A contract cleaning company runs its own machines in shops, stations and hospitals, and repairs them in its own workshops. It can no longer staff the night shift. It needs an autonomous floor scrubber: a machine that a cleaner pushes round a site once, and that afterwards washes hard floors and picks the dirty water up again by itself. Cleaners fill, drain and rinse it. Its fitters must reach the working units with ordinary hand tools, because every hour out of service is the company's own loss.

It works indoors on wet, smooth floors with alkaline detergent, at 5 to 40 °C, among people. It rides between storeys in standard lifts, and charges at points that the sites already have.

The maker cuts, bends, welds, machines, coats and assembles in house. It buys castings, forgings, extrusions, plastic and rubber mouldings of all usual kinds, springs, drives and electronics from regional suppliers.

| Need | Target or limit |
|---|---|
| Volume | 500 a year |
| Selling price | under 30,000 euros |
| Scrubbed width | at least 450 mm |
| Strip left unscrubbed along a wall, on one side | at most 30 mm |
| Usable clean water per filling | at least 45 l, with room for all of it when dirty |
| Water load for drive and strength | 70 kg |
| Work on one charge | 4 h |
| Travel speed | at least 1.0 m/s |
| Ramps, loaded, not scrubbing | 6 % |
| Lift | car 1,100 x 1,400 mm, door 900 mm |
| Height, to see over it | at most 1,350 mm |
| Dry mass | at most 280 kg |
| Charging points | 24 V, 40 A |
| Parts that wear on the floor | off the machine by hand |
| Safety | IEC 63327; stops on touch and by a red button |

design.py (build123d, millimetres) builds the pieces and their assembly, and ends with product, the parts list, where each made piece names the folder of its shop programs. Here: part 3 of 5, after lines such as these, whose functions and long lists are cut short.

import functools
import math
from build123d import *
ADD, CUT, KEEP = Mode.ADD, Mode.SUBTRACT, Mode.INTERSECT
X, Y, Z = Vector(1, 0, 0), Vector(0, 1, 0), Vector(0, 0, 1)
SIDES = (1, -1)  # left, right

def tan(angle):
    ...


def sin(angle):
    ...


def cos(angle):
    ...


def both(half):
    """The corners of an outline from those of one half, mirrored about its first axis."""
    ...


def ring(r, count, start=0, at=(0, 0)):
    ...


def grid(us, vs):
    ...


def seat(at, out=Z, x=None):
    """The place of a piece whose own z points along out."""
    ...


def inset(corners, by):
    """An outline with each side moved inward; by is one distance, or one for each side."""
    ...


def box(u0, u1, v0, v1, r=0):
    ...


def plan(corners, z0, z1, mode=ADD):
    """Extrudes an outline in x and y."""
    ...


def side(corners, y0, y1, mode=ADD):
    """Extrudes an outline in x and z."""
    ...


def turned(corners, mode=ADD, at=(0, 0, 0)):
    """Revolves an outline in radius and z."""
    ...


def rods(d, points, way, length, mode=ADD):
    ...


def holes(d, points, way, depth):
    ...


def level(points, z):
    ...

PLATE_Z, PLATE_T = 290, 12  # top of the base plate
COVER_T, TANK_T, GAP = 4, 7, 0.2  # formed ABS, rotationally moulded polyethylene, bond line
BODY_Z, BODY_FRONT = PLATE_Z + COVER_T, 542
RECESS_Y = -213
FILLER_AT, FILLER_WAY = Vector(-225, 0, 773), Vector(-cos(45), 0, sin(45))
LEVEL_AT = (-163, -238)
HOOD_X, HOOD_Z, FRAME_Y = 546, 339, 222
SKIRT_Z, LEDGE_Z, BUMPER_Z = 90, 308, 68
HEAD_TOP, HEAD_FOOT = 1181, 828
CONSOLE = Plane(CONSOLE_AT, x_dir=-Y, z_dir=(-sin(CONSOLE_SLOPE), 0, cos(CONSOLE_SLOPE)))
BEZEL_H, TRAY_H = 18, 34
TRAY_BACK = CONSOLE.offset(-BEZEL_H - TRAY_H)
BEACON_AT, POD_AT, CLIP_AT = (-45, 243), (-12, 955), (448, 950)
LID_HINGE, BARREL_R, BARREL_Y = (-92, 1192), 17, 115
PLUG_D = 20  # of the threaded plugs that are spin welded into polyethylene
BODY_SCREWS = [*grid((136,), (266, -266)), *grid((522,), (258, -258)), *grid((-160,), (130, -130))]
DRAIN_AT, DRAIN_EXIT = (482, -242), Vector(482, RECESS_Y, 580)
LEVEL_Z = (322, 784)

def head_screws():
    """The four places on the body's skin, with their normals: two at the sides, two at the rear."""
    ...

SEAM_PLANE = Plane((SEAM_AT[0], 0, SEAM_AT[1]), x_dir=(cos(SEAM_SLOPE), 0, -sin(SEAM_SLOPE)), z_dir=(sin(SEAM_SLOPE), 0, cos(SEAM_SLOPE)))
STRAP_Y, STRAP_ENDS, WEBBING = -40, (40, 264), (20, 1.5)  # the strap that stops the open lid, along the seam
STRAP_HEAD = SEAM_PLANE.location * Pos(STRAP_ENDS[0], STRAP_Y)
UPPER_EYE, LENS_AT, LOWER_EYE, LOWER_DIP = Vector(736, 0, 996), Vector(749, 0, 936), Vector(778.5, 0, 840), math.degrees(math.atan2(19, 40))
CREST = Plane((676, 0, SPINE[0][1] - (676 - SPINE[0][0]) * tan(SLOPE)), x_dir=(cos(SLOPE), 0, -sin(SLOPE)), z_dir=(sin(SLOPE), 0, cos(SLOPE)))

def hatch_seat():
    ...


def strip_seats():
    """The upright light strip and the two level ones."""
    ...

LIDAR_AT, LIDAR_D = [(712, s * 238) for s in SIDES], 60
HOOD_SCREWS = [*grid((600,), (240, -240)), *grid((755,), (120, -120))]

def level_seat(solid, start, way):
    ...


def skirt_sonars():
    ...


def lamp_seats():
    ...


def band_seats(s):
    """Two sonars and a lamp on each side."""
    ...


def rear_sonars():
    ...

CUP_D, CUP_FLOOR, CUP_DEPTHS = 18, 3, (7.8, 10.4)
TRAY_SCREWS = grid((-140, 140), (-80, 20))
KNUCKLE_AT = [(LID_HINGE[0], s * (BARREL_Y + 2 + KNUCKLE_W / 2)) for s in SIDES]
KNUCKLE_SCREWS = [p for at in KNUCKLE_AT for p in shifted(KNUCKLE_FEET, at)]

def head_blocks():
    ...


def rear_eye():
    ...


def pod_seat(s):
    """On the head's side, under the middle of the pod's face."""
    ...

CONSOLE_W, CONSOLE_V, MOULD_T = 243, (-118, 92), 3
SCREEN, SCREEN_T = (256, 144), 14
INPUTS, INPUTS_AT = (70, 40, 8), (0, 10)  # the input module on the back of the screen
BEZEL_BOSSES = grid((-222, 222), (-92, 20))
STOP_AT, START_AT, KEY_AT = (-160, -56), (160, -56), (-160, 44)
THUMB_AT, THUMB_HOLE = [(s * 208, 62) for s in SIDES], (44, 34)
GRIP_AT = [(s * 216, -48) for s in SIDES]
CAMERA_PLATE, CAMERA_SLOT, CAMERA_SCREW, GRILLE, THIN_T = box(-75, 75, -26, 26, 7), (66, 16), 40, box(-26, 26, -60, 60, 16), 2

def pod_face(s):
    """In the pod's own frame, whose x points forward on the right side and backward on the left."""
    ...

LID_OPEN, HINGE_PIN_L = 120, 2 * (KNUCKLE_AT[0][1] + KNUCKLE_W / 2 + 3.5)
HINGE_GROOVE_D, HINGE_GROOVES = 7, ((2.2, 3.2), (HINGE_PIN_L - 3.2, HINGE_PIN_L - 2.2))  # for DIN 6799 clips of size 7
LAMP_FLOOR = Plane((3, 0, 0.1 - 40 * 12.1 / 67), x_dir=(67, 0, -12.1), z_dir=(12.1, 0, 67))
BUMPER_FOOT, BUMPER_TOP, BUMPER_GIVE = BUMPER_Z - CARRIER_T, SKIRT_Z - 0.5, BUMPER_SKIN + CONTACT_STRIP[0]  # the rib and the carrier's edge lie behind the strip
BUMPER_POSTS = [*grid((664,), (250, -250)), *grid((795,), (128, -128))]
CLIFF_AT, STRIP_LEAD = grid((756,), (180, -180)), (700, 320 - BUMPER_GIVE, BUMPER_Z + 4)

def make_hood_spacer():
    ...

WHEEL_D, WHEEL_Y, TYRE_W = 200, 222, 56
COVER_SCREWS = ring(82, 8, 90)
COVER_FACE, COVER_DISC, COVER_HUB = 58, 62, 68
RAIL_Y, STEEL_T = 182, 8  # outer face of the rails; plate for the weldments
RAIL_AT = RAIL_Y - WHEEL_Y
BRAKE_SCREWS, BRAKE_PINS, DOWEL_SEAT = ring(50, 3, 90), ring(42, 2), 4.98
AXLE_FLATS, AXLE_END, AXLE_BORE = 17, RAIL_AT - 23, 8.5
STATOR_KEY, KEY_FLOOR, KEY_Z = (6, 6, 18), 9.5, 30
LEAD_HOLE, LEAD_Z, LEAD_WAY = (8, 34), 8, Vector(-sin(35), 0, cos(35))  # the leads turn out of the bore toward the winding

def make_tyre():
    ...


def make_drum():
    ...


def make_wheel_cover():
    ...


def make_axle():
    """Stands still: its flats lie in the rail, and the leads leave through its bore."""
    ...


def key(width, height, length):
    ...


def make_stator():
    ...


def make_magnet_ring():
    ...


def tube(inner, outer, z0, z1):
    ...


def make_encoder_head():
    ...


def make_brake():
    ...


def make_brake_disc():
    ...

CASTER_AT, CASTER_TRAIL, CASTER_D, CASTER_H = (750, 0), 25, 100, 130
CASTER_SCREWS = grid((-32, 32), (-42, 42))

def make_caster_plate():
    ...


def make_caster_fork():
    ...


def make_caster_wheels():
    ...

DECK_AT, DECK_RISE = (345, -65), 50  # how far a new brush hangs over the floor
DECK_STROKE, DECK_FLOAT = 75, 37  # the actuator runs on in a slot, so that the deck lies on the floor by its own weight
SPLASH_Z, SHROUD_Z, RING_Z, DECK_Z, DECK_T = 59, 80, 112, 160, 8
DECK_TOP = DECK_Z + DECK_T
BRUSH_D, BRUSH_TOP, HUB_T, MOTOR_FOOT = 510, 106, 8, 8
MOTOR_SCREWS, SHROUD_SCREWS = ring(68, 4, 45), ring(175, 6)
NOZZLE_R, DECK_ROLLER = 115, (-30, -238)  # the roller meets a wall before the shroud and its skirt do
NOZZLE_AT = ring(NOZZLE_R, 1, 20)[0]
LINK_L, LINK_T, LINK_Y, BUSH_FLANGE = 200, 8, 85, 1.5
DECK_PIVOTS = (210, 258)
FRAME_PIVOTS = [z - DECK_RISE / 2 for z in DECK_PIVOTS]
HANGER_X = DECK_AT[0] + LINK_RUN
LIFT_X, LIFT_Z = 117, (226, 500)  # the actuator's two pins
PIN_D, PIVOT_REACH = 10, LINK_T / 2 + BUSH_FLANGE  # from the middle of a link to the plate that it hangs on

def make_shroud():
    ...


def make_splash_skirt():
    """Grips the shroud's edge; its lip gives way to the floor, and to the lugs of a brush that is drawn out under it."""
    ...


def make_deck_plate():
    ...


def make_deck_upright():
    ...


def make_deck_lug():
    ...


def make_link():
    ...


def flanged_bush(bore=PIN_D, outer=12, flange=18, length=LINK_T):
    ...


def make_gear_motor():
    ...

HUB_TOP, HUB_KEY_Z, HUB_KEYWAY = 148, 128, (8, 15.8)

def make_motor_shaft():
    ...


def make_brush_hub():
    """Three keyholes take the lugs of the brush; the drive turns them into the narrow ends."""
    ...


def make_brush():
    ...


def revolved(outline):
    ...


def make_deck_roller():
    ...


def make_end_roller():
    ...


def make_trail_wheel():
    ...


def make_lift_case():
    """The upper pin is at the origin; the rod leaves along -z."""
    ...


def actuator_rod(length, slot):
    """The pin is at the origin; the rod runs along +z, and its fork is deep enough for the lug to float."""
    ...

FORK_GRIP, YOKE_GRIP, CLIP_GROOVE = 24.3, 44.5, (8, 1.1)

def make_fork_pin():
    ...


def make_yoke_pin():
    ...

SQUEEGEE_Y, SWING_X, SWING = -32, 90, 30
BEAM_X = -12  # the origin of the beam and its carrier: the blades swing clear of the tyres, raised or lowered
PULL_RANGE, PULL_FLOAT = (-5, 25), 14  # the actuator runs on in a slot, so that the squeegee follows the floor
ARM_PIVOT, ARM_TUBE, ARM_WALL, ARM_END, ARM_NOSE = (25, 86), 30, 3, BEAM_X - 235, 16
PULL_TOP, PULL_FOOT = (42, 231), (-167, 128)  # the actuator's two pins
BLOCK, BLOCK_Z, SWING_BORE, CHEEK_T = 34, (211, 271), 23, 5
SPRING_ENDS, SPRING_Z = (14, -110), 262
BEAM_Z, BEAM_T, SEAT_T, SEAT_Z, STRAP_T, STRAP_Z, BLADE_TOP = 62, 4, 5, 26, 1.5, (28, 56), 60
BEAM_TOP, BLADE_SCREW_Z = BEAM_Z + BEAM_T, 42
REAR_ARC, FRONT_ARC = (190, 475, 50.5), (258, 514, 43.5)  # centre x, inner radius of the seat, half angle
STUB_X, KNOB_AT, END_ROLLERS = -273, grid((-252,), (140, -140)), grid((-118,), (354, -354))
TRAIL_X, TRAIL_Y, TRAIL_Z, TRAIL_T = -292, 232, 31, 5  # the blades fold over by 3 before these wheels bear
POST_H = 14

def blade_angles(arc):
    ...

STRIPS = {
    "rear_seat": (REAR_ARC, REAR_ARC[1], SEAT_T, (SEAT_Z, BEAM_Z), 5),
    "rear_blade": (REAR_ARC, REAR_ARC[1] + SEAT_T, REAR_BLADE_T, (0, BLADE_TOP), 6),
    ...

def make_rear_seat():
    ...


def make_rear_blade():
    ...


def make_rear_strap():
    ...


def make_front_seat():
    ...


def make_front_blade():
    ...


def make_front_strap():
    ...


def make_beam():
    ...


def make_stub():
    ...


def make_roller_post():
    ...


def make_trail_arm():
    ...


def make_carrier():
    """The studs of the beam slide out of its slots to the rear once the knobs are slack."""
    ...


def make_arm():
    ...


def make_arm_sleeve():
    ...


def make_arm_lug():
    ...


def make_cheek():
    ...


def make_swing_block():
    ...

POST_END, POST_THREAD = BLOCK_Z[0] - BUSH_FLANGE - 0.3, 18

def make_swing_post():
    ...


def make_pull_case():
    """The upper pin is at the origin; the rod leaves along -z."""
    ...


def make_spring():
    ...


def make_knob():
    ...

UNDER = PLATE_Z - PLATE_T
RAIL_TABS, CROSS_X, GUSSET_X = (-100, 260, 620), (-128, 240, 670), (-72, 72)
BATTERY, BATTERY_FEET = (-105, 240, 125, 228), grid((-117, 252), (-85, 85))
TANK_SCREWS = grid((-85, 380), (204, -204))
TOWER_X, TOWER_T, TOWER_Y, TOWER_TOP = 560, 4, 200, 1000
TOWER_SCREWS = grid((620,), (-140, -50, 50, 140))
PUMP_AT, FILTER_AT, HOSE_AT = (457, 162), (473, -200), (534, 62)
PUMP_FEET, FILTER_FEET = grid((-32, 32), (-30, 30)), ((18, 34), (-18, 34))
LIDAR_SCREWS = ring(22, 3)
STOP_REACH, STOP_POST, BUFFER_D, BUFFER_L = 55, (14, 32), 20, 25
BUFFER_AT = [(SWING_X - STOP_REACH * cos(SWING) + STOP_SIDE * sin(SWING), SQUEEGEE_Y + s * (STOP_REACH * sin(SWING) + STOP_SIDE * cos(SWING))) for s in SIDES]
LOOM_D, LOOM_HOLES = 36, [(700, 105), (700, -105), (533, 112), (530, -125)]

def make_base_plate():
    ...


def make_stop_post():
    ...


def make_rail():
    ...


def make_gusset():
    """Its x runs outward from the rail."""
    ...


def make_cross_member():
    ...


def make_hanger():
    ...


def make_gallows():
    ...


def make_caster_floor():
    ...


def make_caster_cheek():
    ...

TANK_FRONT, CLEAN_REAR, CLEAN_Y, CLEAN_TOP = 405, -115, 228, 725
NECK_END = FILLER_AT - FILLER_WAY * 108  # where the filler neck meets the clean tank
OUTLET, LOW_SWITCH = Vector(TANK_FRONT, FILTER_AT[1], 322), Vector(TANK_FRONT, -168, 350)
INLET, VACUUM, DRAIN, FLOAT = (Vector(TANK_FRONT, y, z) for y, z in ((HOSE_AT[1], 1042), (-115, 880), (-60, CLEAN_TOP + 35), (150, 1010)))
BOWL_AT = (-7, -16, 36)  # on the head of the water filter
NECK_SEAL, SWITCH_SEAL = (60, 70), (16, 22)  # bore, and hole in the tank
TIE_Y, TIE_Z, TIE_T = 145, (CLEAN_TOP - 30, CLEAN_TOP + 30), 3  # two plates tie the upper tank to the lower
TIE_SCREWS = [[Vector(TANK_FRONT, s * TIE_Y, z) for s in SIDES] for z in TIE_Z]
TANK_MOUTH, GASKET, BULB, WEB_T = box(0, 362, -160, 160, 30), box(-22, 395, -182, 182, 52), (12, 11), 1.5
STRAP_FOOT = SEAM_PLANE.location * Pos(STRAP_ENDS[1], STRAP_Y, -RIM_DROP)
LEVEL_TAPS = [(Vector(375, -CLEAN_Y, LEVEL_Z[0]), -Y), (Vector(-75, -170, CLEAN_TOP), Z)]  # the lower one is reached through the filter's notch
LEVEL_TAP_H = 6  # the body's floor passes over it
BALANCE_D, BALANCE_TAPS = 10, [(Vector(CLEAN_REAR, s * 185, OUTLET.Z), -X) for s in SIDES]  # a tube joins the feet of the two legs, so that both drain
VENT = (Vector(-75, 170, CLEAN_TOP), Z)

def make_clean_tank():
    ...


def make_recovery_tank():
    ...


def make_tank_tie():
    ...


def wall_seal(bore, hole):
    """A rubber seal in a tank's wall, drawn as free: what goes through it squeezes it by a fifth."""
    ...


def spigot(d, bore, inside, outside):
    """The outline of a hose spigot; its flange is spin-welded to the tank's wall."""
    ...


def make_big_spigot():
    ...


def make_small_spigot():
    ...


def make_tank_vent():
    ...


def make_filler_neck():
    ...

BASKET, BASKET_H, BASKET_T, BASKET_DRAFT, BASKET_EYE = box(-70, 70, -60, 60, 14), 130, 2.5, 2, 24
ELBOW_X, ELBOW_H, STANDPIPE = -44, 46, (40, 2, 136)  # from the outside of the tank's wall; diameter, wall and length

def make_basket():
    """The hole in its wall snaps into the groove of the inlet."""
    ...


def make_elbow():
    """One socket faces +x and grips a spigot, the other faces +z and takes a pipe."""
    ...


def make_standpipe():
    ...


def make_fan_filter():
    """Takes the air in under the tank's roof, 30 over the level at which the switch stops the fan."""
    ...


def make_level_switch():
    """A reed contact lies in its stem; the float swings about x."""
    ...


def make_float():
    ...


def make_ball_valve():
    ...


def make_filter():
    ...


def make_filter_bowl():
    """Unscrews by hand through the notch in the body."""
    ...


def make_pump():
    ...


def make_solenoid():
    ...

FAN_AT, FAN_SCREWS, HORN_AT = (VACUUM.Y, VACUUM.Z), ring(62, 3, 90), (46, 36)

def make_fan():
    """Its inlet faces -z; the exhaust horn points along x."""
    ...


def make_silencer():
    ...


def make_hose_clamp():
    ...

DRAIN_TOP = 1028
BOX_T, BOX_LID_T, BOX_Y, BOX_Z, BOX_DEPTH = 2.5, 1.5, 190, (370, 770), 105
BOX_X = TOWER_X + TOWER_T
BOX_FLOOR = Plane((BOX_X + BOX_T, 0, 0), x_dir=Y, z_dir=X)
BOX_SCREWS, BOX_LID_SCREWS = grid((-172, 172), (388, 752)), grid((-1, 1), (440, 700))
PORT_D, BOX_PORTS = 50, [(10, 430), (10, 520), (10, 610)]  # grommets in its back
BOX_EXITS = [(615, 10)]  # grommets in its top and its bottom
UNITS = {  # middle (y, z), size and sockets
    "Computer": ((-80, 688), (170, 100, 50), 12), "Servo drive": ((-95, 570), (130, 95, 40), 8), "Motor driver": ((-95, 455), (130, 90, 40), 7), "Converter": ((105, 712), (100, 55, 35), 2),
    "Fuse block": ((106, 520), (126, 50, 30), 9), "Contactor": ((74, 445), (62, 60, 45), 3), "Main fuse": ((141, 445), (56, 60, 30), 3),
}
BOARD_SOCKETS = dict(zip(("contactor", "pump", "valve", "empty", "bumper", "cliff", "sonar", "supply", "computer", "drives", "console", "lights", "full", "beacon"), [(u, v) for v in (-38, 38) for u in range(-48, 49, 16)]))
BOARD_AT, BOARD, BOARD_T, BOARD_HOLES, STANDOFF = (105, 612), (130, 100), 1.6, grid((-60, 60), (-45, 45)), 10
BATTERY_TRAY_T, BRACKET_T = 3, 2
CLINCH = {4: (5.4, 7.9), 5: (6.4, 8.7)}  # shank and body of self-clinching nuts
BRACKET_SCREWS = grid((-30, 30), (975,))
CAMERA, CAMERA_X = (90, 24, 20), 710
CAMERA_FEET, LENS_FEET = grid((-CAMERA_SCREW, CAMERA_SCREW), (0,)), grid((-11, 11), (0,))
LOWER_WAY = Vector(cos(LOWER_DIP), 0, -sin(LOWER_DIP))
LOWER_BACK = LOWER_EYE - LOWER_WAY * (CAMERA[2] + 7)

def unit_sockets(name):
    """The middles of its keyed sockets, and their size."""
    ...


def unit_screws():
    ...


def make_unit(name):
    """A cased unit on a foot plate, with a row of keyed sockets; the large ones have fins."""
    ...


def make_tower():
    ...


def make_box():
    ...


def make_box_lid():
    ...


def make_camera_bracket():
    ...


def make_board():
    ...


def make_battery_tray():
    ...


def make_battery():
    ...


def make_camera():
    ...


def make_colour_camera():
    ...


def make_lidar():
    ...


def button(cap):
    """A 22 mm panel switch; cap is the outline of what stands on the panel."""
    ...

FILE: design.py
def thin_nut(flats, d, height):
    with BuildPart() as nut:
        hexagon(flats, 0, height)
        holes(d, [(0, 0, 0)], Z, height)
    return nut.part


def make_key_switch():
    with BuildPart() as switch:
        add(button([(10, 6), (0, 6)]))
        side([(-4, 5), (4, 5), (11, 16, 4), (8, 27, 6), (-8, 27, 6), (-11, 16, 4)], -1.2, 1.2)
    return switch.part


def make_screen():
    with BuildPart() as screen:
        plan(box(-SCREEN[0] / 2 - 7, SCREEN[0] / 2 + 7, -SCREEN[1] / 2 - 7, SCREEN[1] / 2 + 7, 3), -SCREEN_T, -MOULD_T)
        plan(box(0.3 - SCREEN[0] / 2, SCREEN[0] / 2 - 0.3, 0.3 - SCREEN[1] / 2, SCREEN[1] / 2 - 0.3, 3), -MOULD_T, -0.3)
    return screen.part


def make_input_module():
    length, width, height = INPUTS
    with BuildPart() as module:
        plan(box(-length / 2, length / 2, -width / 2, width / 2, 3), 0, height)
    return module.part


def make_thumb_wheel():
    with BuildPart() as wheel:
        hole = box(-THUMB_HOLE[0] / 2, THUMB_HOLE[0] / 2, -THUMB_HOLE[1] / 2, THUMB_HOLE[1] / 2, 3)
        plan(inset(hole, 0.2), -22, -1)
        plan(box(-THUMB_HOLE[0] / 2 - 0.8, THUMB_HOLE[0] / 2 + 0.8, -THUMB_HOLE[1] / 2 - 4, 4, 1), -MOULD_T - 2, -MOULD_T)
        rods(30, [(-19, 0, -2)], X, 38)
    return wheel.part


def make_grip():
    with BuildPart() as grip:
        plan(box(-13, 13, -35, 35, 10), 0, 6)
        fillet(grip.edges().group_by(Axis.Z)[-1], 3)
    return grip.part


# ---------------------------------------------------------------- standard parts
HEADS = {3: (5.5, 5.7, 2.5), 4: (7, 7.6, 3), 5: (8.5, 9.5, 4), 6: (10, 10.5, 5), 8: (13, 14, 6)}  # cap head, button head, key


def hexagon(af, z0, z1, mode=ADD):
    return plan(ring(af / 2 / cos(30), 6), z0, z1, mode)


@functools.cache
def screw(standard, d, length):
    r = d / 2
    with BuildPart() as bolt:
        shank = [(0, -length), (r - 0.1 * d, -length), (r, 0.1 * d - length)]
        if standard == "ISO4762":
            head = HEADS[d][0] / 2
            turned([*shank, (r, 0), (head, 0), (head, 0.9 * d), (head - 0.1 * d, d), (0, d)])
            hexagon(HEADS[d][2], 0.45 * d, d, CUT)
        elif standard == "ISO7380":
            head = HEADS[d][1] / 2
            turned([*shank, (r, 0), (head, 0), (head, 0.08 * d), (0.85 * head, 0.3 * d), (0.45 * head, 0.55 * d), (0, 0.55 * d)])
            hexagon(0.62 * d, 0.15 * d, d, CUT)
        elif standard == "ISO10642":
            turned([*shank, (r, -0.62 * d), (1.12 * d, 0), (0, 0)])
            hexagon(0.62 * d, -0.45 * d, 0, CUT)
        else:
            turned([(0, -length), (0.1 * d, -length), (r, 0.8 * d - length), (r, 0), (0.94 * d, 0), (0.94 * d, 0.45 * d), (0.64 * d, 0.83 * d), (0, 0.83 * d)])
    return bolt.part


def shoulder_screw(length, thread):
    """ISO 7379, 10 mm shoulder, M8; the end of the shoulder is at z = 0."""
    with BuildPart() as bolt:
        turned([(0, -thread), (3.3, -thread), (4, 0.7 - thread), (4, 0), (4.99, 0), (4.99, length), (8, length), (8, length + 6), (7.3, length + 7), (0, length + 7)])
        hexagon(5, length + 3, length + 7, CUT)
    return bolt.part


def clinch_nut(d):
    shank, body = CLINCH[d]
    return revolved([(d / 2, -0.9), (shank / 2, -0.9), (shank / 2, 0), (body / 2, 0), (body / 2, 2), (d / 2, 2)])


def make_lock_nut():
    """ISO 7040, M5."""
    with BuildPart() as nut:
        hexagon(8, 0, 4.7)
        turned([(0, 4.7), (3.8, 4.7), (3.2, 6.2), (0, 6.2)])
        holes(5, [(0, 0, 0)], Z, 6.2)
    return nut.part


def make_clip(groove=CLIP_GROOVE[0], t=1):
    with BuildPart() as clip:
        turned(box(groove / 2, groove, 0, t))
        plan(both([(0, 0.41 * groove), (groove + 1, 0.57 * groove)]), 0, t, CUT)
    return clip.part


def make_plug():
    r = PLUG_D / 2
    return revolved([(4, 0), (r, 0), (r, 17), (r - 1, 18), (0, 18), (0, 16), (4, 16)])


def grommet(hole, t):
    r = hole / 2
    return revolved([(r - 3, -2), (r + 3, -2), (r + 3, 0), (r, 0), (r, t), (r + 1, t), (r - 1, t + 3), (r - 3, t + 3)])


def make_beacon():
    return revolved([(0, 0), (37, 0), (37, 4), (36, 4), (35, 28, 6), (0, 28)])


def make_navigation_camera():
    return revolved([(0, 0), (27, 0), (25, 34), (21, 40), (17, 40), (15, 37), (8, 41), (0, 42)])


SOCKET_FLANGE = 1  # lies under the hatch


def make_charging_socket():
    with BuildPart() as socket:
        turned([(0, -34), (27, -34), (30, -30), (30, 0), (34, 0), (34, SOCKET_FLANGE), (26, SOCKET_FLANGE), (26, -26), (0, -26)])
        rods(7, level(grid((-9, 9), (0,)), -26), Z, 16)
    return socket.part


def make_cliff_sensor():
    return revolved([(0, -11), (9, -11), (9, 0), (12, 0), (12, 4), (9, 4), (9, 38), (0, 38)])


def make_spring_anchor():
    return revolved([(0, -28), (4, -28), (4, -24), (2.5, -24), (2.5, -8), (5, -8), (5, 0), (3, 0), (3, 8), (0, 8)])


def dowel(d, length):
    return revolved([(0, 0), (d / 2 - 0.3, 0), (d / 2, 0.8), (d / 2, length - 0.8), (d / 2 - 0.3, length), (0, length)])


# ---------------------------------------------------------------- where each copy stands
DECK, SQUEEGEE, BEAM, CASTER = Pos(*DECK_AT), Pos(0, SQUEEGEE_Y), Pos(BEAM_X, SQUEEGEE_Y), Pos(*CASTER_AT)
WHEELS = [seat((0, s * WHEEL_Y, WHEEL_D / 2), s * Y, -s * X) for s in SIDES]
LINKS = [(s, low, high) for s in SIDES for low, high in zip(FRAME_PIVOTS, DECK_PIVOTS)]
LIFT_TOP, LIFT_FOOT = (Vector(DECK_AT[0] + LIFT_X, DECK_AT[1], z) for z in LIFT_Z[::-1])
PULL_PINS = [Vector(x, SQUEEGEE_Y, z) for x, z in (PULL_TOP, PULL_FOOT)]
PULL_WAY = (PULL_PINS[0] - PULL_PINS[1]).normalized()
ARM_PIN = Vector(ARM_PIVOT[0], SQUEEGEE_Y, ARM_PIVOT[1])
TRAIL_FACES = [BEAM * seat((TRAIL_X, s * (TRAIL_Y + TRAIL_T / 2), TRAIL_Z), s * Y) for s in SIDES]
BEZEL = CONSOLE.offset(-BEZEL_H).location
TRAY = BEZEL * Rot(180, 0, 0)
FAN = seat((BOX_X, *FAN_AT), X, Y)
UPPER_CAMERA, COLOUR_CAMERA = (seat((CAMERA_X, 0, eye.Z), X, Y) for eye in (UPPER_EYE, LENS_AT))
LOWER_CAMERA = seat(LOWER_BACK, LOWER_WAY, Y)
FLIP, HERE = Rot(180, 0, 0), [Location()]


def on(places, points=((0, 0),), z=0, flip=False):
    """The same pattern on each of several places."""
    return [place * Pos(u, v, z) * (FLIP if flip else Location()) for place in (places if isinstance(places, list) else [places]) for u, v in points]


def link_place(s, low, high):
    foot, head = Vector(HANGER_X, DECK_AT[1] + s * LINK_Y - LINK_T / 2, low), Vector(DECK_AT[0], DECK_AT[1] + s * LINK_Y - LINK_T / 2, high)
    return seat(foot, Y, head - foot)


def link_ends(reach):
    """At both eyes of each link, so far from its middle toward the plate that it hangs on, facing that plate."""
    return [seat((x, DECK_AT[1] + s * (LINK_Y + way * reach), z), s * way * Y) for s, low, high in LINKS for x, z, way in ((HANGER_X, low, 1), (DECK_AT[0], high, -1))]


def blade_screws(arc, r, way):
    return [BEAM * seat(Vector(arc[0], 0, BLADE_SCREW_Z) + out * r, out * way) for angle in blade_angles(arc) for out in [Vector(cos(angle), sin(angle), 0)]]

def places():
    pods = [pod_seat(s).offset(GAP).location for s in SIDES]
    eyes = [*(pod * pod_face(s).location for pod, s in zip(pods, SIDES)), rear_eye().location]
    pockets = [seat(at.origin, at.z_dir, -s * at.x_dir) for at, s in zip(lamp_seats(), SIDES)]
    cups = [seat(at, out) for at, out in head_screws()]
    fork_pins = [seat(at - Y * 12, -Y, -Z) for at in (LIFT_TOP, LIFT_FOOT, PULL_PINS[1])]
    yoke_pins = [seat(at + Y * (BLOCK / 2 + CHEEK_T), Y, -Z) for at in (ARM_PIN, PULL_PINS[0])]
    cliffs, swing = on(HERE, CLIFF_AT, BUMPER_Z), [(SWING_X, SQUEEGEE_Y)]
    strips, board = strip_seats(), BOX_FLOOR.location * Pos(*BOARD_AT)
    clip = seat((DRAIN_AT[0], RECESS_Y, CLIP_AT[1]), -Y, X)
    hinge_pin = seat((LID_HINGE[0], -HINGE_PIN_L / 2, LID_HINGE[1]), Y, -Z)
    ties = [seat(at, X) for row in TIE_SCREWS for at in row]
    box_sides = [seat((BOX_X + BOX_DEPTH - 10, s * BOX_Y, z), s * Y) for s, z in BOX_LID_SCREWS]
    lidar_z = [Pos(*at, PLATE_Z) for at in LIDAR_AT]
    return {
        **dict.fromkeys(("Base plate", "Tower", "Electronics box", "Box lid", "Camera bracket", "Clean tank", "Recovery tank", "Body", "Lid", "Head", "Beacon shelf", "Hood", "Hood floor", "Mask", "Nose skirt",
                         "Left band", "Right band", "Rear band", "Bumper", "Bumper carrier", "Contact strip"), HERE),
        "Rail": [Pos(0, s * (RAIL_Y - STEEL_T / 2)) for s in SIDES],
        "Gusset": [Pos(x, s * RAIL_Y) * Rot(0, 0, s * 90) for s in SIDES for x in GUSSET_X],
        "Cross member": [Pos(x, 0) * Rot(0, 0, 90) for x in CROSS_X],
        "Hanger": [Pos(HANGER_X, DECK_AT[1] + s * (LINK_Y + PIVOT_REACH + STEEL_T / 2)) for s in SIDES],
        "Gallows": [Pos(0, DECK_AT[1])],
        "Caster cheek": on(CASTER, grid((0,), (62, -62))),
        **dict.fromkeys(("Caster floor", "Caster plate", "Caster fork"), [CASTER]),
        "Caster wheels": [CASTER * seat((-CASTER_TRAIL, 0, CASTER_D / 2), Y)],
        "Caster screw": on(CASTER, CASTER_SCREWS, CASTER_H - 4, True),
        "Swing post": on(HERE, swing),
        "Hood spacer": on(HERE, HOOD_SCREWS, PLATE_Z),
        # wheels
        **dict.fromkeys(("Drum", "Wheel cover", "Tyre", "Axle", "Axle grommet", "Stator", "Magnet ring", "Encoder ring", "Encoder head", "Brake", "Brake disc"), WHEELS),
        "Stator key": on(WHEELS, [(KEY_FLOOR, 0)], KEY_Z),
        "Axle seal": on(WHEELS, z=-7),
        **dict.fromkeys(("Drum bearing outer", "Drum bearing inner"), on(WHEELS, z=2)),
        **dict.fromkeys(("Cover bearing outer", "Cover bearing inner"), on(WHEELS, z=43)),
        "Cover screw": on(WHEELS, COVER_SCREWS, COVER_FACE),
        "Brake dowel": on(WHEELS, BRAKE_PINS, -5.5),
        "Brake screw": on(WHEELS, BRAKE_SCREWS, RAIL_AT - STEEL_T, True),
        "Axle washer": on(WHEELS, z=RAIL_AT - STEEL_T, flip=True),
        "Axle nut": on(WHEELS, z=RAIL_AT - STEEL_T - 3, flip=True),
        # deck
        **dict.fromkeys(("Deck plate", "Shroud", "Splash skirt", "Brush motor", "Brush motor shaft", "Brush hub", "Brush"), [DECK]),
        "Deck upright": on(DECK, [(0, s * (LINK_Y - PIVOT_REACH - STEEL_T / 2)) for s in SIDES]),
        "Deck lug": on(DECK, [(LIFT_X, 0)]),
        "Shroud washer": on(DECK, SHROUD_SCREWS, DECK_Z - COVER_T, True),
        "Shroud screw": on(DECK, SHROUD_SCREWS, DECK_Z - COVER_T - 1.6, True),
        "Motor screw": on(DECK, MOTOR_SCREWS, DECK_TOP + MOTOR_FOOT),
        "Hub key": on(DECK, [(8.5, 0)], HUB_KEY_Z),
        "Hub washer": on(DECK, z=BRUSH_TOP, flip=True),
        "Hub screw": on(DECK, z=BRUSH_TOP - 3, flip=True),
        "Solenoid valve": on(DECK, [NOZZLE_AT], DECK_TOP),
        "Deck roller": on(DECK, [DECK_ROLLER], DECK_TOP + 1.8),
        "Link": [link_place(*link) for link in LINKS],
        "Link bush": link_ends(LINK_T / 2),
        "Link screw": on(link_ends(PIVOT_REACH), flip=True),
        "Deck actuator": [Pos(LIFT_TOP)],
        "Deck actuator rod": [Pos(LIFT_FOOT)],
        "Fork pin": fork_pins,
        "Fork clip": on(fork_pins, z=-FORK_GRIP - 1.05),
        # squeegee
        "Swing block": on(HERE, swing),
        "Swing bush": [*on(HERE, swing, BLOCK_Z[1]), *on(HERE, swing, BLOCK_Z[0], True)],
        "Swing washer": on(HERE, swing, POST_END, True),
        "Swing screw": on(HERE, swing, POST_END - 3, True),
        "Cheek": on(SQUEEGEE, [(0, s * (BLOCK + CHEEK_T) / 2) for s in SIDES]),
        "Spring pin": [seat((SPRING_ENDS[0], SQUEEGEE_Y - BLOCK / 2 - CHEEK_T, SPRING_Z), Y)],
        "Spring anchor": on(SQUEEGEE, [(SPRING_ENDS[1], 0)], UNDER),
        "Centring spring": [seat((SPRING_ENDS[1] + 3, SQUEEGEE_Y, SPRING_Z), X)],
        **dict.fromkeys(("Stop post", "Buffer"), on(HERE, BUFFER_AT, UNDER - BUFFER_L)),
        "Yoke pin": yoke_pins,
        "Yoke clip": on(yoke_pins, z=-YOKE_GRIP - 1.05),
        "Arm sleeve": [seat(ARM_PIN - Y * ARM_TUBE / 2, Y)],
        "Arm bush": [seat(ARM_PIN + Y * s * ARM_TUBE / 2, s * Y) for s in SIDES],
        "Squeegee actuator": [seat(PULL_PINS[0], PULL_WAY, Y.cross(PULL_WAY))],
        "Squeegee actuator rod": [seat(PULL_PINS[1], PULL_WAY, Y.cross(PULL_WAY))],
        **dict.fromkeys(("Arm", "Arm lug"), [SQUEEGEE]),
        **dict.fromkeys(("Carrier", "Beam", "Rear seat", "Rear blade", "Rear strap", "Front seat", "Front blade", "Front strap"), [BEAM]),
        "Hose stub": on(BEAM, [(STUB_X, 0)], BEAM_TOP),
        "Weld stud": on(BEAM, KNOB_AT, BEAM_TOP),
        "Star knob": on(BEAM, KNOB_AT, BEAM_TOP + 5),
        "Roller post": on(BEAM, END_ROLLERS, BEAM_TOP),
        "End roller": on(BEAM, END_ROLLERS, BEAM_TOP + POST_H + 1.8),
        "Trail arm": on(BEAM, grid((0,), (TRAIL_Y, -TRAIL_Y))),
        "Trail wheel": on(TRAIL_FACES, z=1.8),
        "Trail nut": on(TRAIL_FACES, z=-TRAIL_T, flip=True),
        "Roller screw": [*on(BEAM, END_ROLLERS, BEAM_TOP + POST_H), *TRAIL_FACES, *on(DECK, [DECK_ROLLER], DECK_TOP)],
        "Rear strap screw": blade_screws(REAR_ARC, STRIPS["rear_strap"][1] + STRAP_T, 1),
        "Front strap screw": blade_screws(FRONT_ARC, STRIPS["front_strap"][1], -1),
        # supply and controls
        "Battery tray": [Pos(0, 0, PLATE_Z)],
        "Battery": [Pos(0, 0, PLATE_Z + BATTERY_TRAY_T)],
        "Battery screw": on(HERE, BATTERY_FEET, PLATE_Z + BATTERY_TRAY_T + 4),
        "Tower screw": on(HERE, TOWER_SCREWS, PLATE_Z + TOWER_T),
        "Box screw": on(BOX_FLOOR.location, BOX_SCREWS),
        **{name: on(BOX_FLOOR.location, [at]) for name, (at, *size) in UNITS.items()},
        "Unit screw": on(BOX_FLOOR.location, unit_screws(), 3),
        "Standoff": on(board, BOARD_HOLES, -BOX_T),
        "Interface board": on(board, z=STANDOFF - BOX_T),
        "Board screw": on(board, BOARD_HOLES, STANDOFF - BOX_T + BOARD_T),
        "Grommet": [*on(BOX_FLOOR.location, BOX_PORTS, -BOX_T), *on(HERE, BOX_EXITS, BOX_Z[0]), *on(HERE, BOX_EXITS, BOX_Z[1], True)],
        "Box nut": [*on(BOX_FLOOR.location, unit_screws(), -BOX_T, True), *on(box_sides, z=-BOX_T, flip=True)],
        "Box lid screw": on(box_sides, z=GAP + BOX_LID_T),
        "Loom grommet": on(HERE, LOOM_HOLES, UNDER),
        "Bracket nut": on(BOX_FLOOR.location, BRACKET_SCREWS, BRACKET_T - BOX_T),
        "Bracket screw": on(BOX_FLOOR.location, BRACKET_SCREWS, -BOX_T - TOWER_T, True),
        "Front camera": [UPPER_CAMERA, LOWER_CAMERA],
        "Front camera screw": on([UPPER_CAMERA, LOWER_CAMERA], CAMERA_FEET, -BRACKET_T, True),
        "Colour camera": [COLOUR_CAMERA],
        "Colour camera screw": on(COLOUR_CAMERA, LENS_FEET, -BRACKET_T, True),
        "Lidar": lidar_z,
        "Lidar screw": on(lidar_z, LIDAR_SCREWS, -PLATE_T, True),
        # water and air
        "Suction fan": [FAN],
        **dict.fromkeys(("Silencer", "Silencer clamp"), [FAN * seat((84, *HORN_AT), X, Y)]),
        "Fan screw": on(FAN, FAN_SCREWS, -TOWER_T, True),
        "Pump": [Pos(*PUMP_AT, PLATE_Z)],
        "Pump screw": on(Pos(*PUMP_AT), PUMP_FEET, PLATE_Z + 5),
        "Water filter": [Pos(*FILTER_AT, PLATE_Z)],
        "Filter bowl": [Pos(*FILTER_AT, PLATE_Z) * seat(BOWL_AT, -Y)],
        "Filter screw": on(Pos(*FILTER_AT), FILTER_FEET, PLATE_Z + 4),
        "Ball valve": [seat(OUTLET, X, Z)],
        "Small spigot": [seat(OUTLET, X)],
        "Level tap": [seat(*tap) for tap in LEVEL_TAPS],
        "Balance tap": [seat(*tap) for tap in BALANCE_TAPS],
        "Tank vent": [seat(*VENT)],
        "Neck seal": [seat(NECK_END, FILLER_WAY)],
        "Big spigot": [seat(at, X) for at in (INLET, VACUUM, DRAIN)],
        **dict.fromkeys(("Switch seal", "Level switch", "Float"), [seat(at, X, Y) for at in (LOW_SWITCH, FLOAT)]),
        "Debris basket": [Pos(INLET + Vector(-TANK_T - 0.5 - BASKET[1][0], 0, BASKET_EYE)) * FLIP],
        "Elbow": [Pos(INLET + X * ELBOW_X) * FLIP, Pos(VACUUM + X * ELBOW_X)],
        "Standpipe": [Pos(VACUUM + Vector(ELBOW_X, 0, ELBOW_H - 20))],
        "Fan filter": [Pos(VACUUM + Vector(ELBOW_X, 0, ELBOW_H - 20 + STANDPIPE[2]))],
        "Tank insert": on(HERE, TANK_SCREWS, PLATE_Z),
        "Tank screw": on(HERE, TANK_SCREWS, UNDER, True),
        "Tie insert": on(ties, flip=True),
        "Tank tie": [seat((TANK_FRONT, s * TIE_Y, 0), X, Y) for s in SIDES],
        "Tie screw": on(ties, z=TIE_T),
        **dict.fromkeys(("Lid gasket", "Gasket foot"), HERE),
        "Lid strap": [SEAM_PLANE.location * Pos(0, STRAP_Y)],
        "Lid insert": [STRAP_HEAD],
        "Lid washer": on(STRAP_HEAD, z=-WEBBING[1], flip=True),
        "Lid screw": on(STRAP_HEAD, z=-WEBBING[1] - 1.6, flip=True),
        "Strap bush": [STRAP_FOOT],
        "Strap screw": on(STRAP_FOOT, z=WEB_T + WEBBING[1] + 1),
        "Strap nut": on(STRAP_FOOT, z=-TANK_T, flip=True),
        **dict.fromkeys(("Filler neck", "Filler cap"), [seat(FILLER_AT, FILLER_WAY, Y)]),
        "Level elbow": [Pos(*LEVEL_AT, LEVEL_Z[0]), Pos(*LEVEL_AT, LEVEL_Z[1]) * FLIP],
        "Level tube": [Pos(*LEVEL_AT, LEVEL_Z[0] + 11)],
        "Drain hose": [Pos(*DRAIN_AT, DRAIN_EXIT.Z)],
        **dict.fromkeys(("Drain cap", "Cap tether"), [Pos(*DRAIN_AT, DRAIN_TOP) * Rot(0, 0, 50)]),
        "Hose clip": [clip],
        "Clip screw": on(clip, [(CLIP_AT[0] - DRAIN_AT[0], 0)], 4),
        # covers
        "Body insert": on(HERE, BODY_SCREWS, BODY_Z),
        "Body screw": on(HERE, BODY_SCREWS, UNDER, True),
        "Sonar": [at.offset(GAP).location for at in (*skirt_sonars(), *(at for s in SIDES for at in band_seats(s)[:2]), *rear_sonars())],
        "Lamp": [*(pocket * LAMP_FLOOR.location for pocket in pockets), *(band_seats(s)[2].offset(GAP).location for s in SIDES)],
        "Lamp pocket": pockets,
        "Bumper post": on(HERE, BUMPER_POSTS, BUMPER_Z),
        "Post screw": on(HERE, BUMPER_POSTS, PLATE_Z),
        "Bumper screw": on(HERE, BUMPER_POSTS, BUMPER_FOOT, True),
        "Cliff sensor": cliffs,
        "Hood insert": on(HERE, HOOD_SCREWS, HOOD_Z, True),
        "Hood screw": on(HERE, HOOD_SCREWS, UNDER, True),
        "Charging socket": [hatch_seat().location],
        "Socket nut": on(hatch_seat().location, z=-COVER_T, flip=True),
        "Hatch": on(hatch_seat().location, z=SOCKET_FLANGE),
        "Top pod": [CREST.offset(GAP / 2).location],
        "Navigation camera": [CREST.location],
        "Upright light strip": strips[:1],
        "Level light strip": strips[1:],
        "Side cup": cups[:2],
        "Rear cup": cups[2:],
        "Head insert": cups,
        "Head screw": on(cups, z=CUP_FLOOR),
        "Left pod": pods[:1],
        "Right pod": pods[1:],
        "Camera plate": eyes,
        "Depth camera": on(eyes, z=-CAMERA[2]),
        "Camera screw": on(eyes, CAMERA_FEET, THIN_T),
        "Speaker grille": [level_seat(head_blocks()[0], (-400, s * 240, 1036), X).location for s in SIDES],
        "Beacon": [Pos(*BEACON_AT, HEAD_TOP)],
        "Knuckle": on(HERE, KNUCKLE_AT, LID_HINGE[1]),
        "Knuckle screw": on(HERE, KNUCKLE_SCREWS, HEAD_TOP - COVER_T, True),
        "Hinge pin": [hinge_pin],
        "Hinge clip": [hinge_pin * Pos(0, 0, near + 0.05) for near, _ in HINGE_GROOVES],
        "Console bezel": [BEZEL],
        "Console tray": [TRAY],
        "Bezel screw": on(BEZEL, BEZEL_BOSSES, -MOULD_T, True),
        "Tray screw": on(TRAY_BACK.location, TRAY_SCREWS, -COVER_T, True),
        "Touch screen": [CONSOLE.location],
        "Input module": on(CONSOLE.location, [INPUTS_AT], -SCREEN_T, True),
        "Stop button": on(CONSOLE.location, [STOP_AT]),
        "Start button": on(CONSOLE.location, [START_AT]),
        "Key switch": on(CONSOLE.location, [KEY_AT]),
        "Button nut": on(CONSOLE.location, (STOP_AT, START_AT, KEY_AT), -MOULD_T, True),
        "Thumb wheel": on(CONSOLE.location, THUMB_AT),
        "Grip switch": on(TRAY_BACK.location, GRIP_AT, flip=True),
    }


# ---------------------------------------------------------------- materials, finishes and threads
STEEL, STAINLESS, TURNED_STAINLESS = "mild steel S235", "stainless steel 304", "stainless steel 303"
ALUMINIUM, SHEET_ALUMINIUM, CAST_ALUMINIUM, ACETAL = "aluminium 6061-T6", "aluminium 5052-H32", "aluminium A356", "acetal (POM)"
GREY, DARK, BLACK, BLUE, LIGHT = "#b6b6ba plastic", "#38393c plastic", "#101012 plastic", "#1f8fdc plastic", "#7cc4ff plastic"
GREY_RUBBER, PALE_RUBBER, BLACK_RUBBER = "#9a9a9c rubber", "#b4b4b6 rubber", "black rubber"
COATED, ZINC = "black paint", "zinc steel"
PITCH, CENTRE = {3: 0.5, 4: 0.7, 5: 0.8, 6: 1, 8: 1.25, 12: 1.75, 18: 1, 22: 1.5, 24: 1.5, 60: 1.5}, [(0, 0)]


def made(folder, material, finish):
    return {"folder": folder, "material": material, "finish": finish}


def bought(name, finish, material, grams, threads=None):
    return {"bought": name, "finish": finish, "material": material, "grams": grams, **({"threads": threads} if threads else {})}


def tapped(d, points, z, depth):
    return [{"male": False, "d": d, "pitch": PITCH[d], "from": [x, y, z], "to": [x, y, z + depth]} for x, y in points]


def stud(d, z0, z1):
    return [{"male": True, "d": d, "pitch": PITCH[d], "from": [0, 0, z0], "to": [0, 0, z1]}]


# ---------------------------------------------------------------- cables and hoses
RED_LEAD, BLACK_LEAD, GREY_LEAD, WATER_HOSE, AIR_HOSE = "red rubber", "black rubber", "dark grey rubber", "#9fc4d8 plastic", "#1b1b1d plastic"
BEND = 3.5  # radius of a bend, in diameters


def port(place, at=(0, 0, 0), out=Z):
    """A point on a placed piece, and the way in which a cable leaves it."""
    plane = Plane(place)
    return plane.from_local_coords(at), plane.from_local_coords(out) - plane.origin


def socket(name, k):
    at, size, _ = UNITS[name]
    return port(BOX_FLOOR.location * Pos(*at), (*unit_sockets(name)[0][k], size[2] - 8))


def header(name, u=0):
    return port(BOX_FLOOR.location * Pos(*BOARD_AT) * Pos(*BOARD_SOCKETS[name]), (u, 0, STANDOFF - BOX_T + BOARD_T))


def back(name, k=0, z=0, u=0, v=0):
    """A lead that leaves the back of a copy."""
    return port(AT[name][k], (u, v, z), -Z)


def bus(name, k, hand):
    return back(name, k, -18, 4 * hand)


def corners(d, start, end, moves):
    """A cable leaves its terminal, then runs along the axes: "x500" up to x = 500, "x" as far as its other end."""
    a, b = start[0], end[0]
    first, last = (at + out * (0 if max(abs(v) for v in out) > 0.9999 else BEND * d + 4) for at, out in (start, end))
    points = [a, first]
    for move in moves.split():
        axis, to = "xyz".index(move[0]), list(points[-1])
        to[axis] = float(move[1:]) if move[1:] else tuple(last)[axis]
        points.append(Vector(to))
    points.append(b)
    return [p for p, q in zip(points, points[1:]) if (p - q).length > 0.01] + [b]


def through(d, points):
    """The places and headings at both ends of each bend."""
    ways = [(q - p).normalized() for p, q in zip(points, points[1:])]
    marks = [(points[0], ways[0])]
    for corner, before, after in zip(points[1:], ways, ways[1:]):
        run = BEND * d * tan(before.get_angle(after) / 2)
        marks += [(corner - before * run, before), (corner + after * run, after)] * (run > 0.01)
    marks.append((points[-1], ways[-1]))
    return [("frame", *mark) for k, mark in enumerate(marks) if k == 0 or (mark[0] - marks[k - 1][0]).length > 0.05]


def hose(d, finish, *marks):
    return {"d": d, "finish": finish, "through": [[body, list(at), list(Vector(way).normalized())] for body, at, way in marks]}


def cable(d, finish, start, end, moves, *beyond):
    """A cable that is tied to the frame up to end; beyond are the places of a slack loop."""
    return hose(d, finish, *through(d, corners(d, start, end, moves)), *beyond)


def clamp(at, out):
    return Vector(at), out


def in_console(d, start, end):
    """A lead that runs along the floor of the console."""
    return through(d, [CONSOLE.from_local_coords(at) for at in (start, (*start[:2], -42), (*end[:2], -42), end)])


def into_stator(k):
    """From the end of the axle through its bore to the winding."""
    place, turn = AT["Axle"][k], BEND * 6 * tan(LEAD_WAY.get_angle(Z) / 2)
    knee = Vector(0, 0, LEAD_Z)
    return [("frame", *port(place, at, way)) for at, way in ((knee - Z * turn, Z), (knee + LEAD_WAY * turn, LEAD_WAY), (knee + LEAD_WAY * 31, LEAD_WAY))]


def copies(piece, where):
    return [place * piece for place in where]


def every(*names):
    return [f"{name}-{k + 1}" for name in names for k in range(len(AT[name]))]


def share(k, parts, *names):
    """The copies that belong to the k-th of so many like groups."""
    return [copy for name in names for size in [len(AT[name]) // parts] for copy in every(name)[k * size:(k + 1) * size]]


def joined(how, host, *names):
    """Joins the copies of each name to the copies of the host, in equal shares."""
    hosts = every(host)
    return [[copy, hosts[k], how] for k in range(len(hosts)) for copy in share(k, len(hosts), *names)]


def named(items):
    return [copy for item in items for copy in (every(item) if item in AT else [item])]


def put(way, travel, *items):
    """One step for each item; a tuple of items goes in together."""
    return [{"put": named(item if isinstance(item, tuple) else [item]), "from": list(way), "travel": travel} for item in items]


def fit(travel, *items):
    """Each copy comes along its own axis, from its +z side if travel is positive."""
    steps = []
    for item in items:
        ways = {}
        for copy in named([item]):
            name, k = copy.rsplit("-", 1)
            way = Plane(AT[name][int(k) - 1]).z_dir * math.copysign(1, travel)
            ways.setdefault(tuple(round(v, 5) for v in way), []).append(copy)
        steps += [{"put": batch, "from": list(way), "travel": abs(travel)} for way, batch in ways.items()]
    return steps


def group(name, first, *steps):
    return {"group": name, "steps": [{"put": named([first])}, *steps]}


def hinge(name, parent, at, axis, **more):
    return {"name": name, "type": "hinge", "on": parent, "moves": name, "at": list(at), "axis": list(axis), **more}


def slide(*place, **more):
    return {**hinge(*place, **more), "type": "slide"}


def wheel_steps(k, side_name):
    out = Y * SIDES[k]

    def own(*names):
        return tuple(share(k, 2, *names))

    return [
        group(f"{side_name} stator", own("Axle")[0], *put(Plane(WHEELS[k]).x_dir, 10, own("Stator key")), *put(out, 45, own("Stator")), *put(-out, 90, own("Encoder head"))),
        group(f"{side_name} wheel", own("Drum")[0], *put(-out, 15, own("Brake dowel"), own("Brake disc")),
              *put(out, 125, own("Drum bearing outer", "Drum bearing inner"), own("Encoder ring"), own("Magnet ring"), f"@{side_name} stator", own("Cover bearing outer", "Cover bearing inner"),
                   own("Wheel cover"), own("Cover screw"), own("Tyre")),
              *put(-out, 70, own("Axle seal"))),  # last, so that a sleeve backs the bearing's inner ring while the axle is pressed in
        *put(out, 40, own("Brake")), *put(-out, 25, own("Brake screw")), *put(out, 90, f"@{side_name} wheel"), *put(-out, 20, own("Axle washer"), own("Axle nut"), own("Axle grommet")),
    ]


def eye_steps(k):
    return [group(f"eye {k}", f"Camera plate-{k}", *fit(-25, f"Depth camera-{k}"), *fit(12, *share(k - 1, 3, "Camera screw"))), *put(Plane(AT["Camera plate"][k - 1]).z_dir, 40, f"@eye {k}")]


if __name__ == "__main__":
    AT = places()
    assembly = Compound(children=[
        *copies(make_base_plate(), AT["Base plate"]),  # Base plate
        *copies(make_rail(), AT["Rail"]),  # Rail
        *copies(make_gusset(), AT["Gusset"]),  # Gusset
        *copies(make_cross_member(), AT["Cross member"]),  # Cross member
        *copies(make_hanger(), AT["Hanger"]),  # Hanger
        *copies(make_gallows(), AT["Gallows"]),  # Gallows
        *copies(make_caster_cheek(), AT["Caster cheek"]),  # Caster cheek
        *copies(make_caster_floor(), AT["Caster floor"]),  # Caster floor
        *copies(make_swing_post(), AT["Swing post"]),  # Swing post
        *copies(make_stop_post(), AT["Stop post"]),  # Stop post
        *copies(make_hood_spacer(), AT["Hood spacer"]),  # Hood spacer
        *copies(make_caster_plate(), AT["Caster plate"]),  # Caster plate
        *copies(make_caster_fork(), AT["Caster fork"]),  # Caster fork
        *copies(make_caster_wheels(), AT["Caster wheels"]),  # Caster wheels
        *copies(screw("ISO4762", 8, 12), AT["Caster screw"]),  # Caster screw
        *copies(make_drum(), AT["Drum"]),  # Drum
        *copies(make_wheel_cover(), AT["Wheel cover"]),  # Wheel cover
        *copies(make_tyre(), AT["Tyre"]),  # Tyre
        *copies(make_axle(), AT["Axle"]),  # Axle
        *copies(make_stator(), AT["Stator"]),  # Stator
        *copies(make_magnet_ring(), AT["Magnet ring"]),  # Magnet ring
        *copies(tube(60.06, 76, 10, 13), AT["Encoder ring"]),  # Encoder ring
        *copies(make_encoder_head(), AT["Encoder head"]),  # Encoder head
        *copies(make_brake(), AT["Brake"]),  # Brake
        *copies(make_brake_disc(), AT["Brake disc"]),  # Brake disc
        *copies(key(*STATOR_KEY), AT["Stator key"]),  # Stator key
        *copies(tube(25, 40, 0, 7), AT["Axle seal"]),  # Axle seal
        *copies(tube(32.1, 47, 0, 12), AT["Drum bearing outer"]),  # Drum bearing outer
        *copies(tube(25, 32, 0, 12), AT["Drum bearing inner"]),  # Drum bearing inner
        *copies(tube(27.1, 42, 0, 12), AT["Cover bearing outer"]),  # Cover bearing outer
        *copies(tube(20, 27, 0, 12), AT["Cover bearing inner"]),  # Cover bearing inner
        *copies(screw("ISO10642", 4, 12), AT["Cover screw"]),  # Cover screw
        *copies(dowel(5, 10), AT["Brake dowel"]),  # Brake dowel
        *copies(screw("ISO4762", 6, 16), AT["Brake screw"]),  # Brake screw
        *copies(tube(6, AXLE_BORE + 0.7, AXLE_END, AXLE_END + 12), AT["Axle grommet"]),  # Axle grommet
        *copies(tube(17, 30, 0, 3), AT["Axle washer"]),  # Axle washer
        *copies(thin_nut(24, 16, 8), AT["Axle nut"]),  # Axle nut
        *copies(make_deck_plate(), AT["Deck plate"]),  # Deck plate
        *copies(make_deck_upright(), AT["Deck upright"]),  # Deck upright
        *copies(make_deck_lug(), AT["Deck lug"]),  # Deck lug
        *copies(make_link(), AT["Link"]),  # Link
        *copies(make_shroud(), AT["Shroud"]),  # Shroud
        *copies(make_splash_skirt(), AT["Splash skirt"]),  # Splash skirt
        *copies(make_brush_hub(), AT["Brush hub"]),  # Brush hub
        *copies(make_deck_roller(), AT["Deck roller"]),  # Deck roller
        *copies(make_gear_motor(), AT["Brush motor"]),  # Brush motor
        *copies(make_motor_shaft(), AT["Brush motor shaft"]),  # Brush motor shaft
        *copies(make_brush(), AT["Brush"]),  # Brush
        *copies(tube(6.4, 12, 0, 1.6), AT["Shroud washer"]),  # Shroud washer
        *copies(screw("ISO7380", 6, 12), AT["Shroud screw"]),  # Shroud screw
        *copies(screw("ISO4762", 8, 16), AT["Motor screw"]),  # Motor screw
        *copies(key(8, 7, 28), AT["Hub key"]),  # Hub key
        *copies(tube(9, 28, 0, 3), AT["Hub washer"]),  # Hub washer
        *copies(screw("ISO4762", 8, 20), AT["Hub screw"]),  # Hub screw
        *copies(make_solenoid(), AT["Solenoid valve"]),  # Solenoid valve
        *copies(flanged_bush(), AT["Link bush"]),  # Link bush
        *copies(shoulder_screw(10, 13), AT["Link screw"]),  # Link screw
        *copies(make_lift_case(), AT["Deck actuator"]),  # Deck actuator
        *copies(actuator_rod(200, DECK_FLOAT), AT["Deck actuator rod"]),  # Deck actuator rod
        *copies(make_fork_pin(), AT["Fork pin"]),  # Fork pin
        *copies(make_clip(), AT["Fork clip"]),  # Fork clip
        *copies(make_swing_block(), AT["Swing block"]),  # Swing block
        *copies(make_cheek(), AT["Cheek"]),  # Cheek
        *copies(make_arm(), AT["Arm"]),  # Arm
        *copies(make_arm_sleeve(), AT["Arm sleeve"]),  # Arm sleeve
        *copies(make_arm_lug(), AT["Arm lug"]),  # Arm lug
        *copies(make_carrier(), AT["Carrier"]),  # Carrier
        *copies(flanged_bush(20, SWING_BORE, 30, 16), AT["Swing bush"]),  # Swing bush
        *copies(tube(9, 28, 0, 3), AT["Swing washer"]),  # Swing washer
        *copies(screw("ISO4762", 8, 16), AT["Swing screw"]),  # Swing screw
        *copies(dowel(5, BLOCK + 2 * CHEEK_T), AT["Spring pin"]),  # Spring pin
        *copies(make_spring_anchor(), AT["Spring anchor"]),  # Spring anchor
        *copies(make_spring(), AT["Centring spring"]),  # Centring spring
        *copies(tube(STOP_POST[0] - 0.6, BUFFER_D, 0, BUFFER_L), AT["Buffer"]),  # Buffer
        *copies(make_yoke_pin(), AT["Yoke pin"]),  # Yoke pin
        *copies(make_clip(), AT["Yoke clip"]),  # Yoke clip
        *copies(flanged_bush(), AT["Arm bush"]),  # Arm bush
        *copies(make_pull_case(), AT["Squeegee actuator"]),  # Squeegee actuator
        *copies(actuator_rod(135, PULL_FLOAT), AT["Squeegee actuator rod"]),  # Squeegee actuator rod
        *copies(make_beam(), AT["Beam"]),  # Beam
        *copies(make_rear_seat(), AT["Rear seat"]),  # Rear seat
        *copies(make_front_seat(), AT["Front seat"]),  # Front seat
        *copies(make_stub(), AT["Hose stub"]),  # Hose stub
        *copies(make_roller_post(), AT["Roller post"]),  # Roller post
        *copies(make_trail_arm(), AT["Trail arm"]),  # Trail arm
        *copies(make_rear_strap(), AT["Rear strap"]),  # Rear strap
        *copies(make_front_strap(), AT["Front strap"]),  # Front strap
        *copies(make_rear_blade(), AT["Rear blade"]),  # Rear blade
        *copies(make_front_blade(), AT["Front blade"]),  # Front blade
        *copies(dowel(8, 25), AT["Weld stud"]),  # Weld stud
        *copies(make_knob(), AT["Star knob"]),  # Star knob
        *copies(make_end_roller(), AT["End roller"]),  # End roller
        *copies(make_trail_wheel(), AT["Trail wheel"]),  # Trail wheel
        *copies(shoulder_screw(20, 13), AT["Roller screw"]),  # Roller screw
        *copies(thin_nut(13, 8, 4), AT["Trail nut"]),  # Trail nut
        *copies(screw("ISO7380", 5, 10), AT["Rear strap screw"]),  # Rear strap screw
        *copies(screw("ISO7380", 5, 10), AT["Front strap screw"]),  # Front strap screw
        *copies(make_battery_tray(), AT["Battery tray"]),  # Battery tray

        *copies(make_battery(), AT["Battery"]),  # Battery
        *copies(screw("ISO4762", 8, 16), AT["Battery screw"]),  # Battery screw
        *copies(make_tower(), AT["Tower"]),  # Tower
        *copies(screw("ISO4762", 8, 16), AT["Tower screw"]),  # Tower screw
        *copies(make_box(), AT["Electronics box"]),  # Electronics box
        *copies(make_box_lid(), AT["Box lid"]),  # Box lid
        *copies(clinch_nut(4), AT["Box nut"]),  # Box nut
        *copies(screw("ISO7380", 4, 8), AT["Box screw"]),  # Box screw
        *copies(screw("ISO7380", 4, 8), AT["Box lid screw"]),  # Box lid screw
        *copies(make_unit("Computer"), AT["Computer"]),  # Computer
        *copies(make_unit("Servo drive"), AT["Servo drive"]),  # Servo drive
        *copies(make_unit("Motor driver"), AT["Motor driver"]),  # Motor driver
        *copies(make_unit("Converter"), AT["Converter"]),  # Converter
        *copies(make_unit("Fuse block"), AT["Fuse block"]),  # Fuse block
        *copies(make_unit("Contactor"), AT["Contactor"]),  # Contactor
        *copies(make_unit("Main fuse"), AT["Main fuse"]),  # Main fuse
        *copies(screw("ISO4762", 4, 8), AT["Unit screw"]),  # Unit screw
        *copies(tube(3, 4.2, 0, STANDOFF), AT["Standoff"]),  # Standoff
        *copies(make_board(), AT["Interface board"]),  # Interface board
        *copies(screw("ISO4762", 3, 8), AT["Board screw"]),  # Board screw
        *copies(grommet(PORT_D, BOX_T), AT["Grommet"]),  # Grommet
        *copies(grommet(LOOM_D, PLATE_T), AT["Loom grommet"]),  # Loom grommet
        *copies(make_camera_bracket(), AT["Camera bracket"]),  # Camera bracket
        *copies(clinch_nut(5), AT["Bracket nut"]),  # Bracket nut
        *copies(screw("ISO7380", 5, 10), AT["Bracket screw"]),  # Bracket screw
        *copies(make_camera(), AT["Front camera"]),  # Front camera
        *copies(screw("ISO4762", 3, 8), AT["Front camera screw"]),  # Front camera screw
        *copies(make_colour_camera(), AT["Colour camera"]),  # Colour camera
        *copies(screw("ISO4762", 3, 8), AT["Colour camera screw"]),  # Colour camera screw
        *copies(make_lidar(), AT["Lidar"]),  # Lidar
        *copies(screw("ISO4762", 4, 20), AT["Lidar screw"]),  # Lidar screw
        *copies(make_fan(), AT["Suction fan"]),  # Suction fan
        *copies(screw("ISO4762", 6, 12), AT["Fan screw"]),  # Fan screw
        *copies(make_silencer(), AT["Silencer"]),  # Silencer
        *copies(make_hose_clamp(), AT["Silencer clamp"]),  # Silencer clamp
        *copies(make_pump(), AT["Pump"]),  # Pump
        *copies(screw("ISO4762", 5, 12), AT["Pump screw"]),  # Pump screw
        *copies(make_filter(), AT["Water filter"]),  # Water filter
        *copies(make_filter_bowl(), AT["Filter bowl"]),  # Filter bowl
        *copies(screw("ISO4762", 5, 12), AT["Filter screw"]),  # Filter screw
        *copies(make_ball_valve(), AT["Ball valve"]),  # Ball valve
        *copies(make_clean_tank(), AT["Clean tank"]),  # Clean tank
        *copies(make_recovery_tank(), AT["Recovery tank"]),  # Recovery tank
        *copies(make_small_spigot(), AT["Small spigot"]),  # Small spigot
        *copies(make_big_spigot(), AT["Big spigot"]),  # Big spigot
        *copies(make_filler_neck(), AT["Filler neck"]),  # Filler neck
        *copies(revolved(spigot(16, 8, 12, LEVEL_TAP_H)), AT["Level tap"]),  # Level tap
        *copies(revolved(spigot(16, BALANCE_D, 9, 20)), AT["Balance tap"]),  # Balance tap
        *copies(make_tank_vent(), AT["Tank vent"]),  # Tank vent
        *copies(wall_seal(*NECK_SEAL), AT["Neck seal"]),  # Neck seal
        *copies(wall_seal(*SWITCH_SEAL), AT["Switch seal"]),  # Switch seal
        *copies(make_level_switch(), AT["Level switch"]),  # Level switch
        *copies(make_float(), AT["Float"]),  # Float
        *copies(make_basket(), AT["Debris basket"]),  # Debris basket
        *copies(make_elbow(), AT["Elbow"]),  # Elbow
        *copies(make_standpipe(), AT["Standpipe"]),  # Standpipe
        *copies(make_fan_filter(), AT["Fan filter"]),  # Fan filter
        *copies(make_plug(), AT["Tank insert"]),  # Tank insert
        *copies(screw("ISO4762", 8, 25), AT["Tank screw"]),  # Tank screw
        *copies(make_plug(), AT["Tie insert"]),  # Tie insert
        *copies(make_tank_tie(), AT["Tank tie"]),  # Tank tie
        *copies(screw("ISO4762", 8, 16), AT["Tie screw"]),  # Tie screw
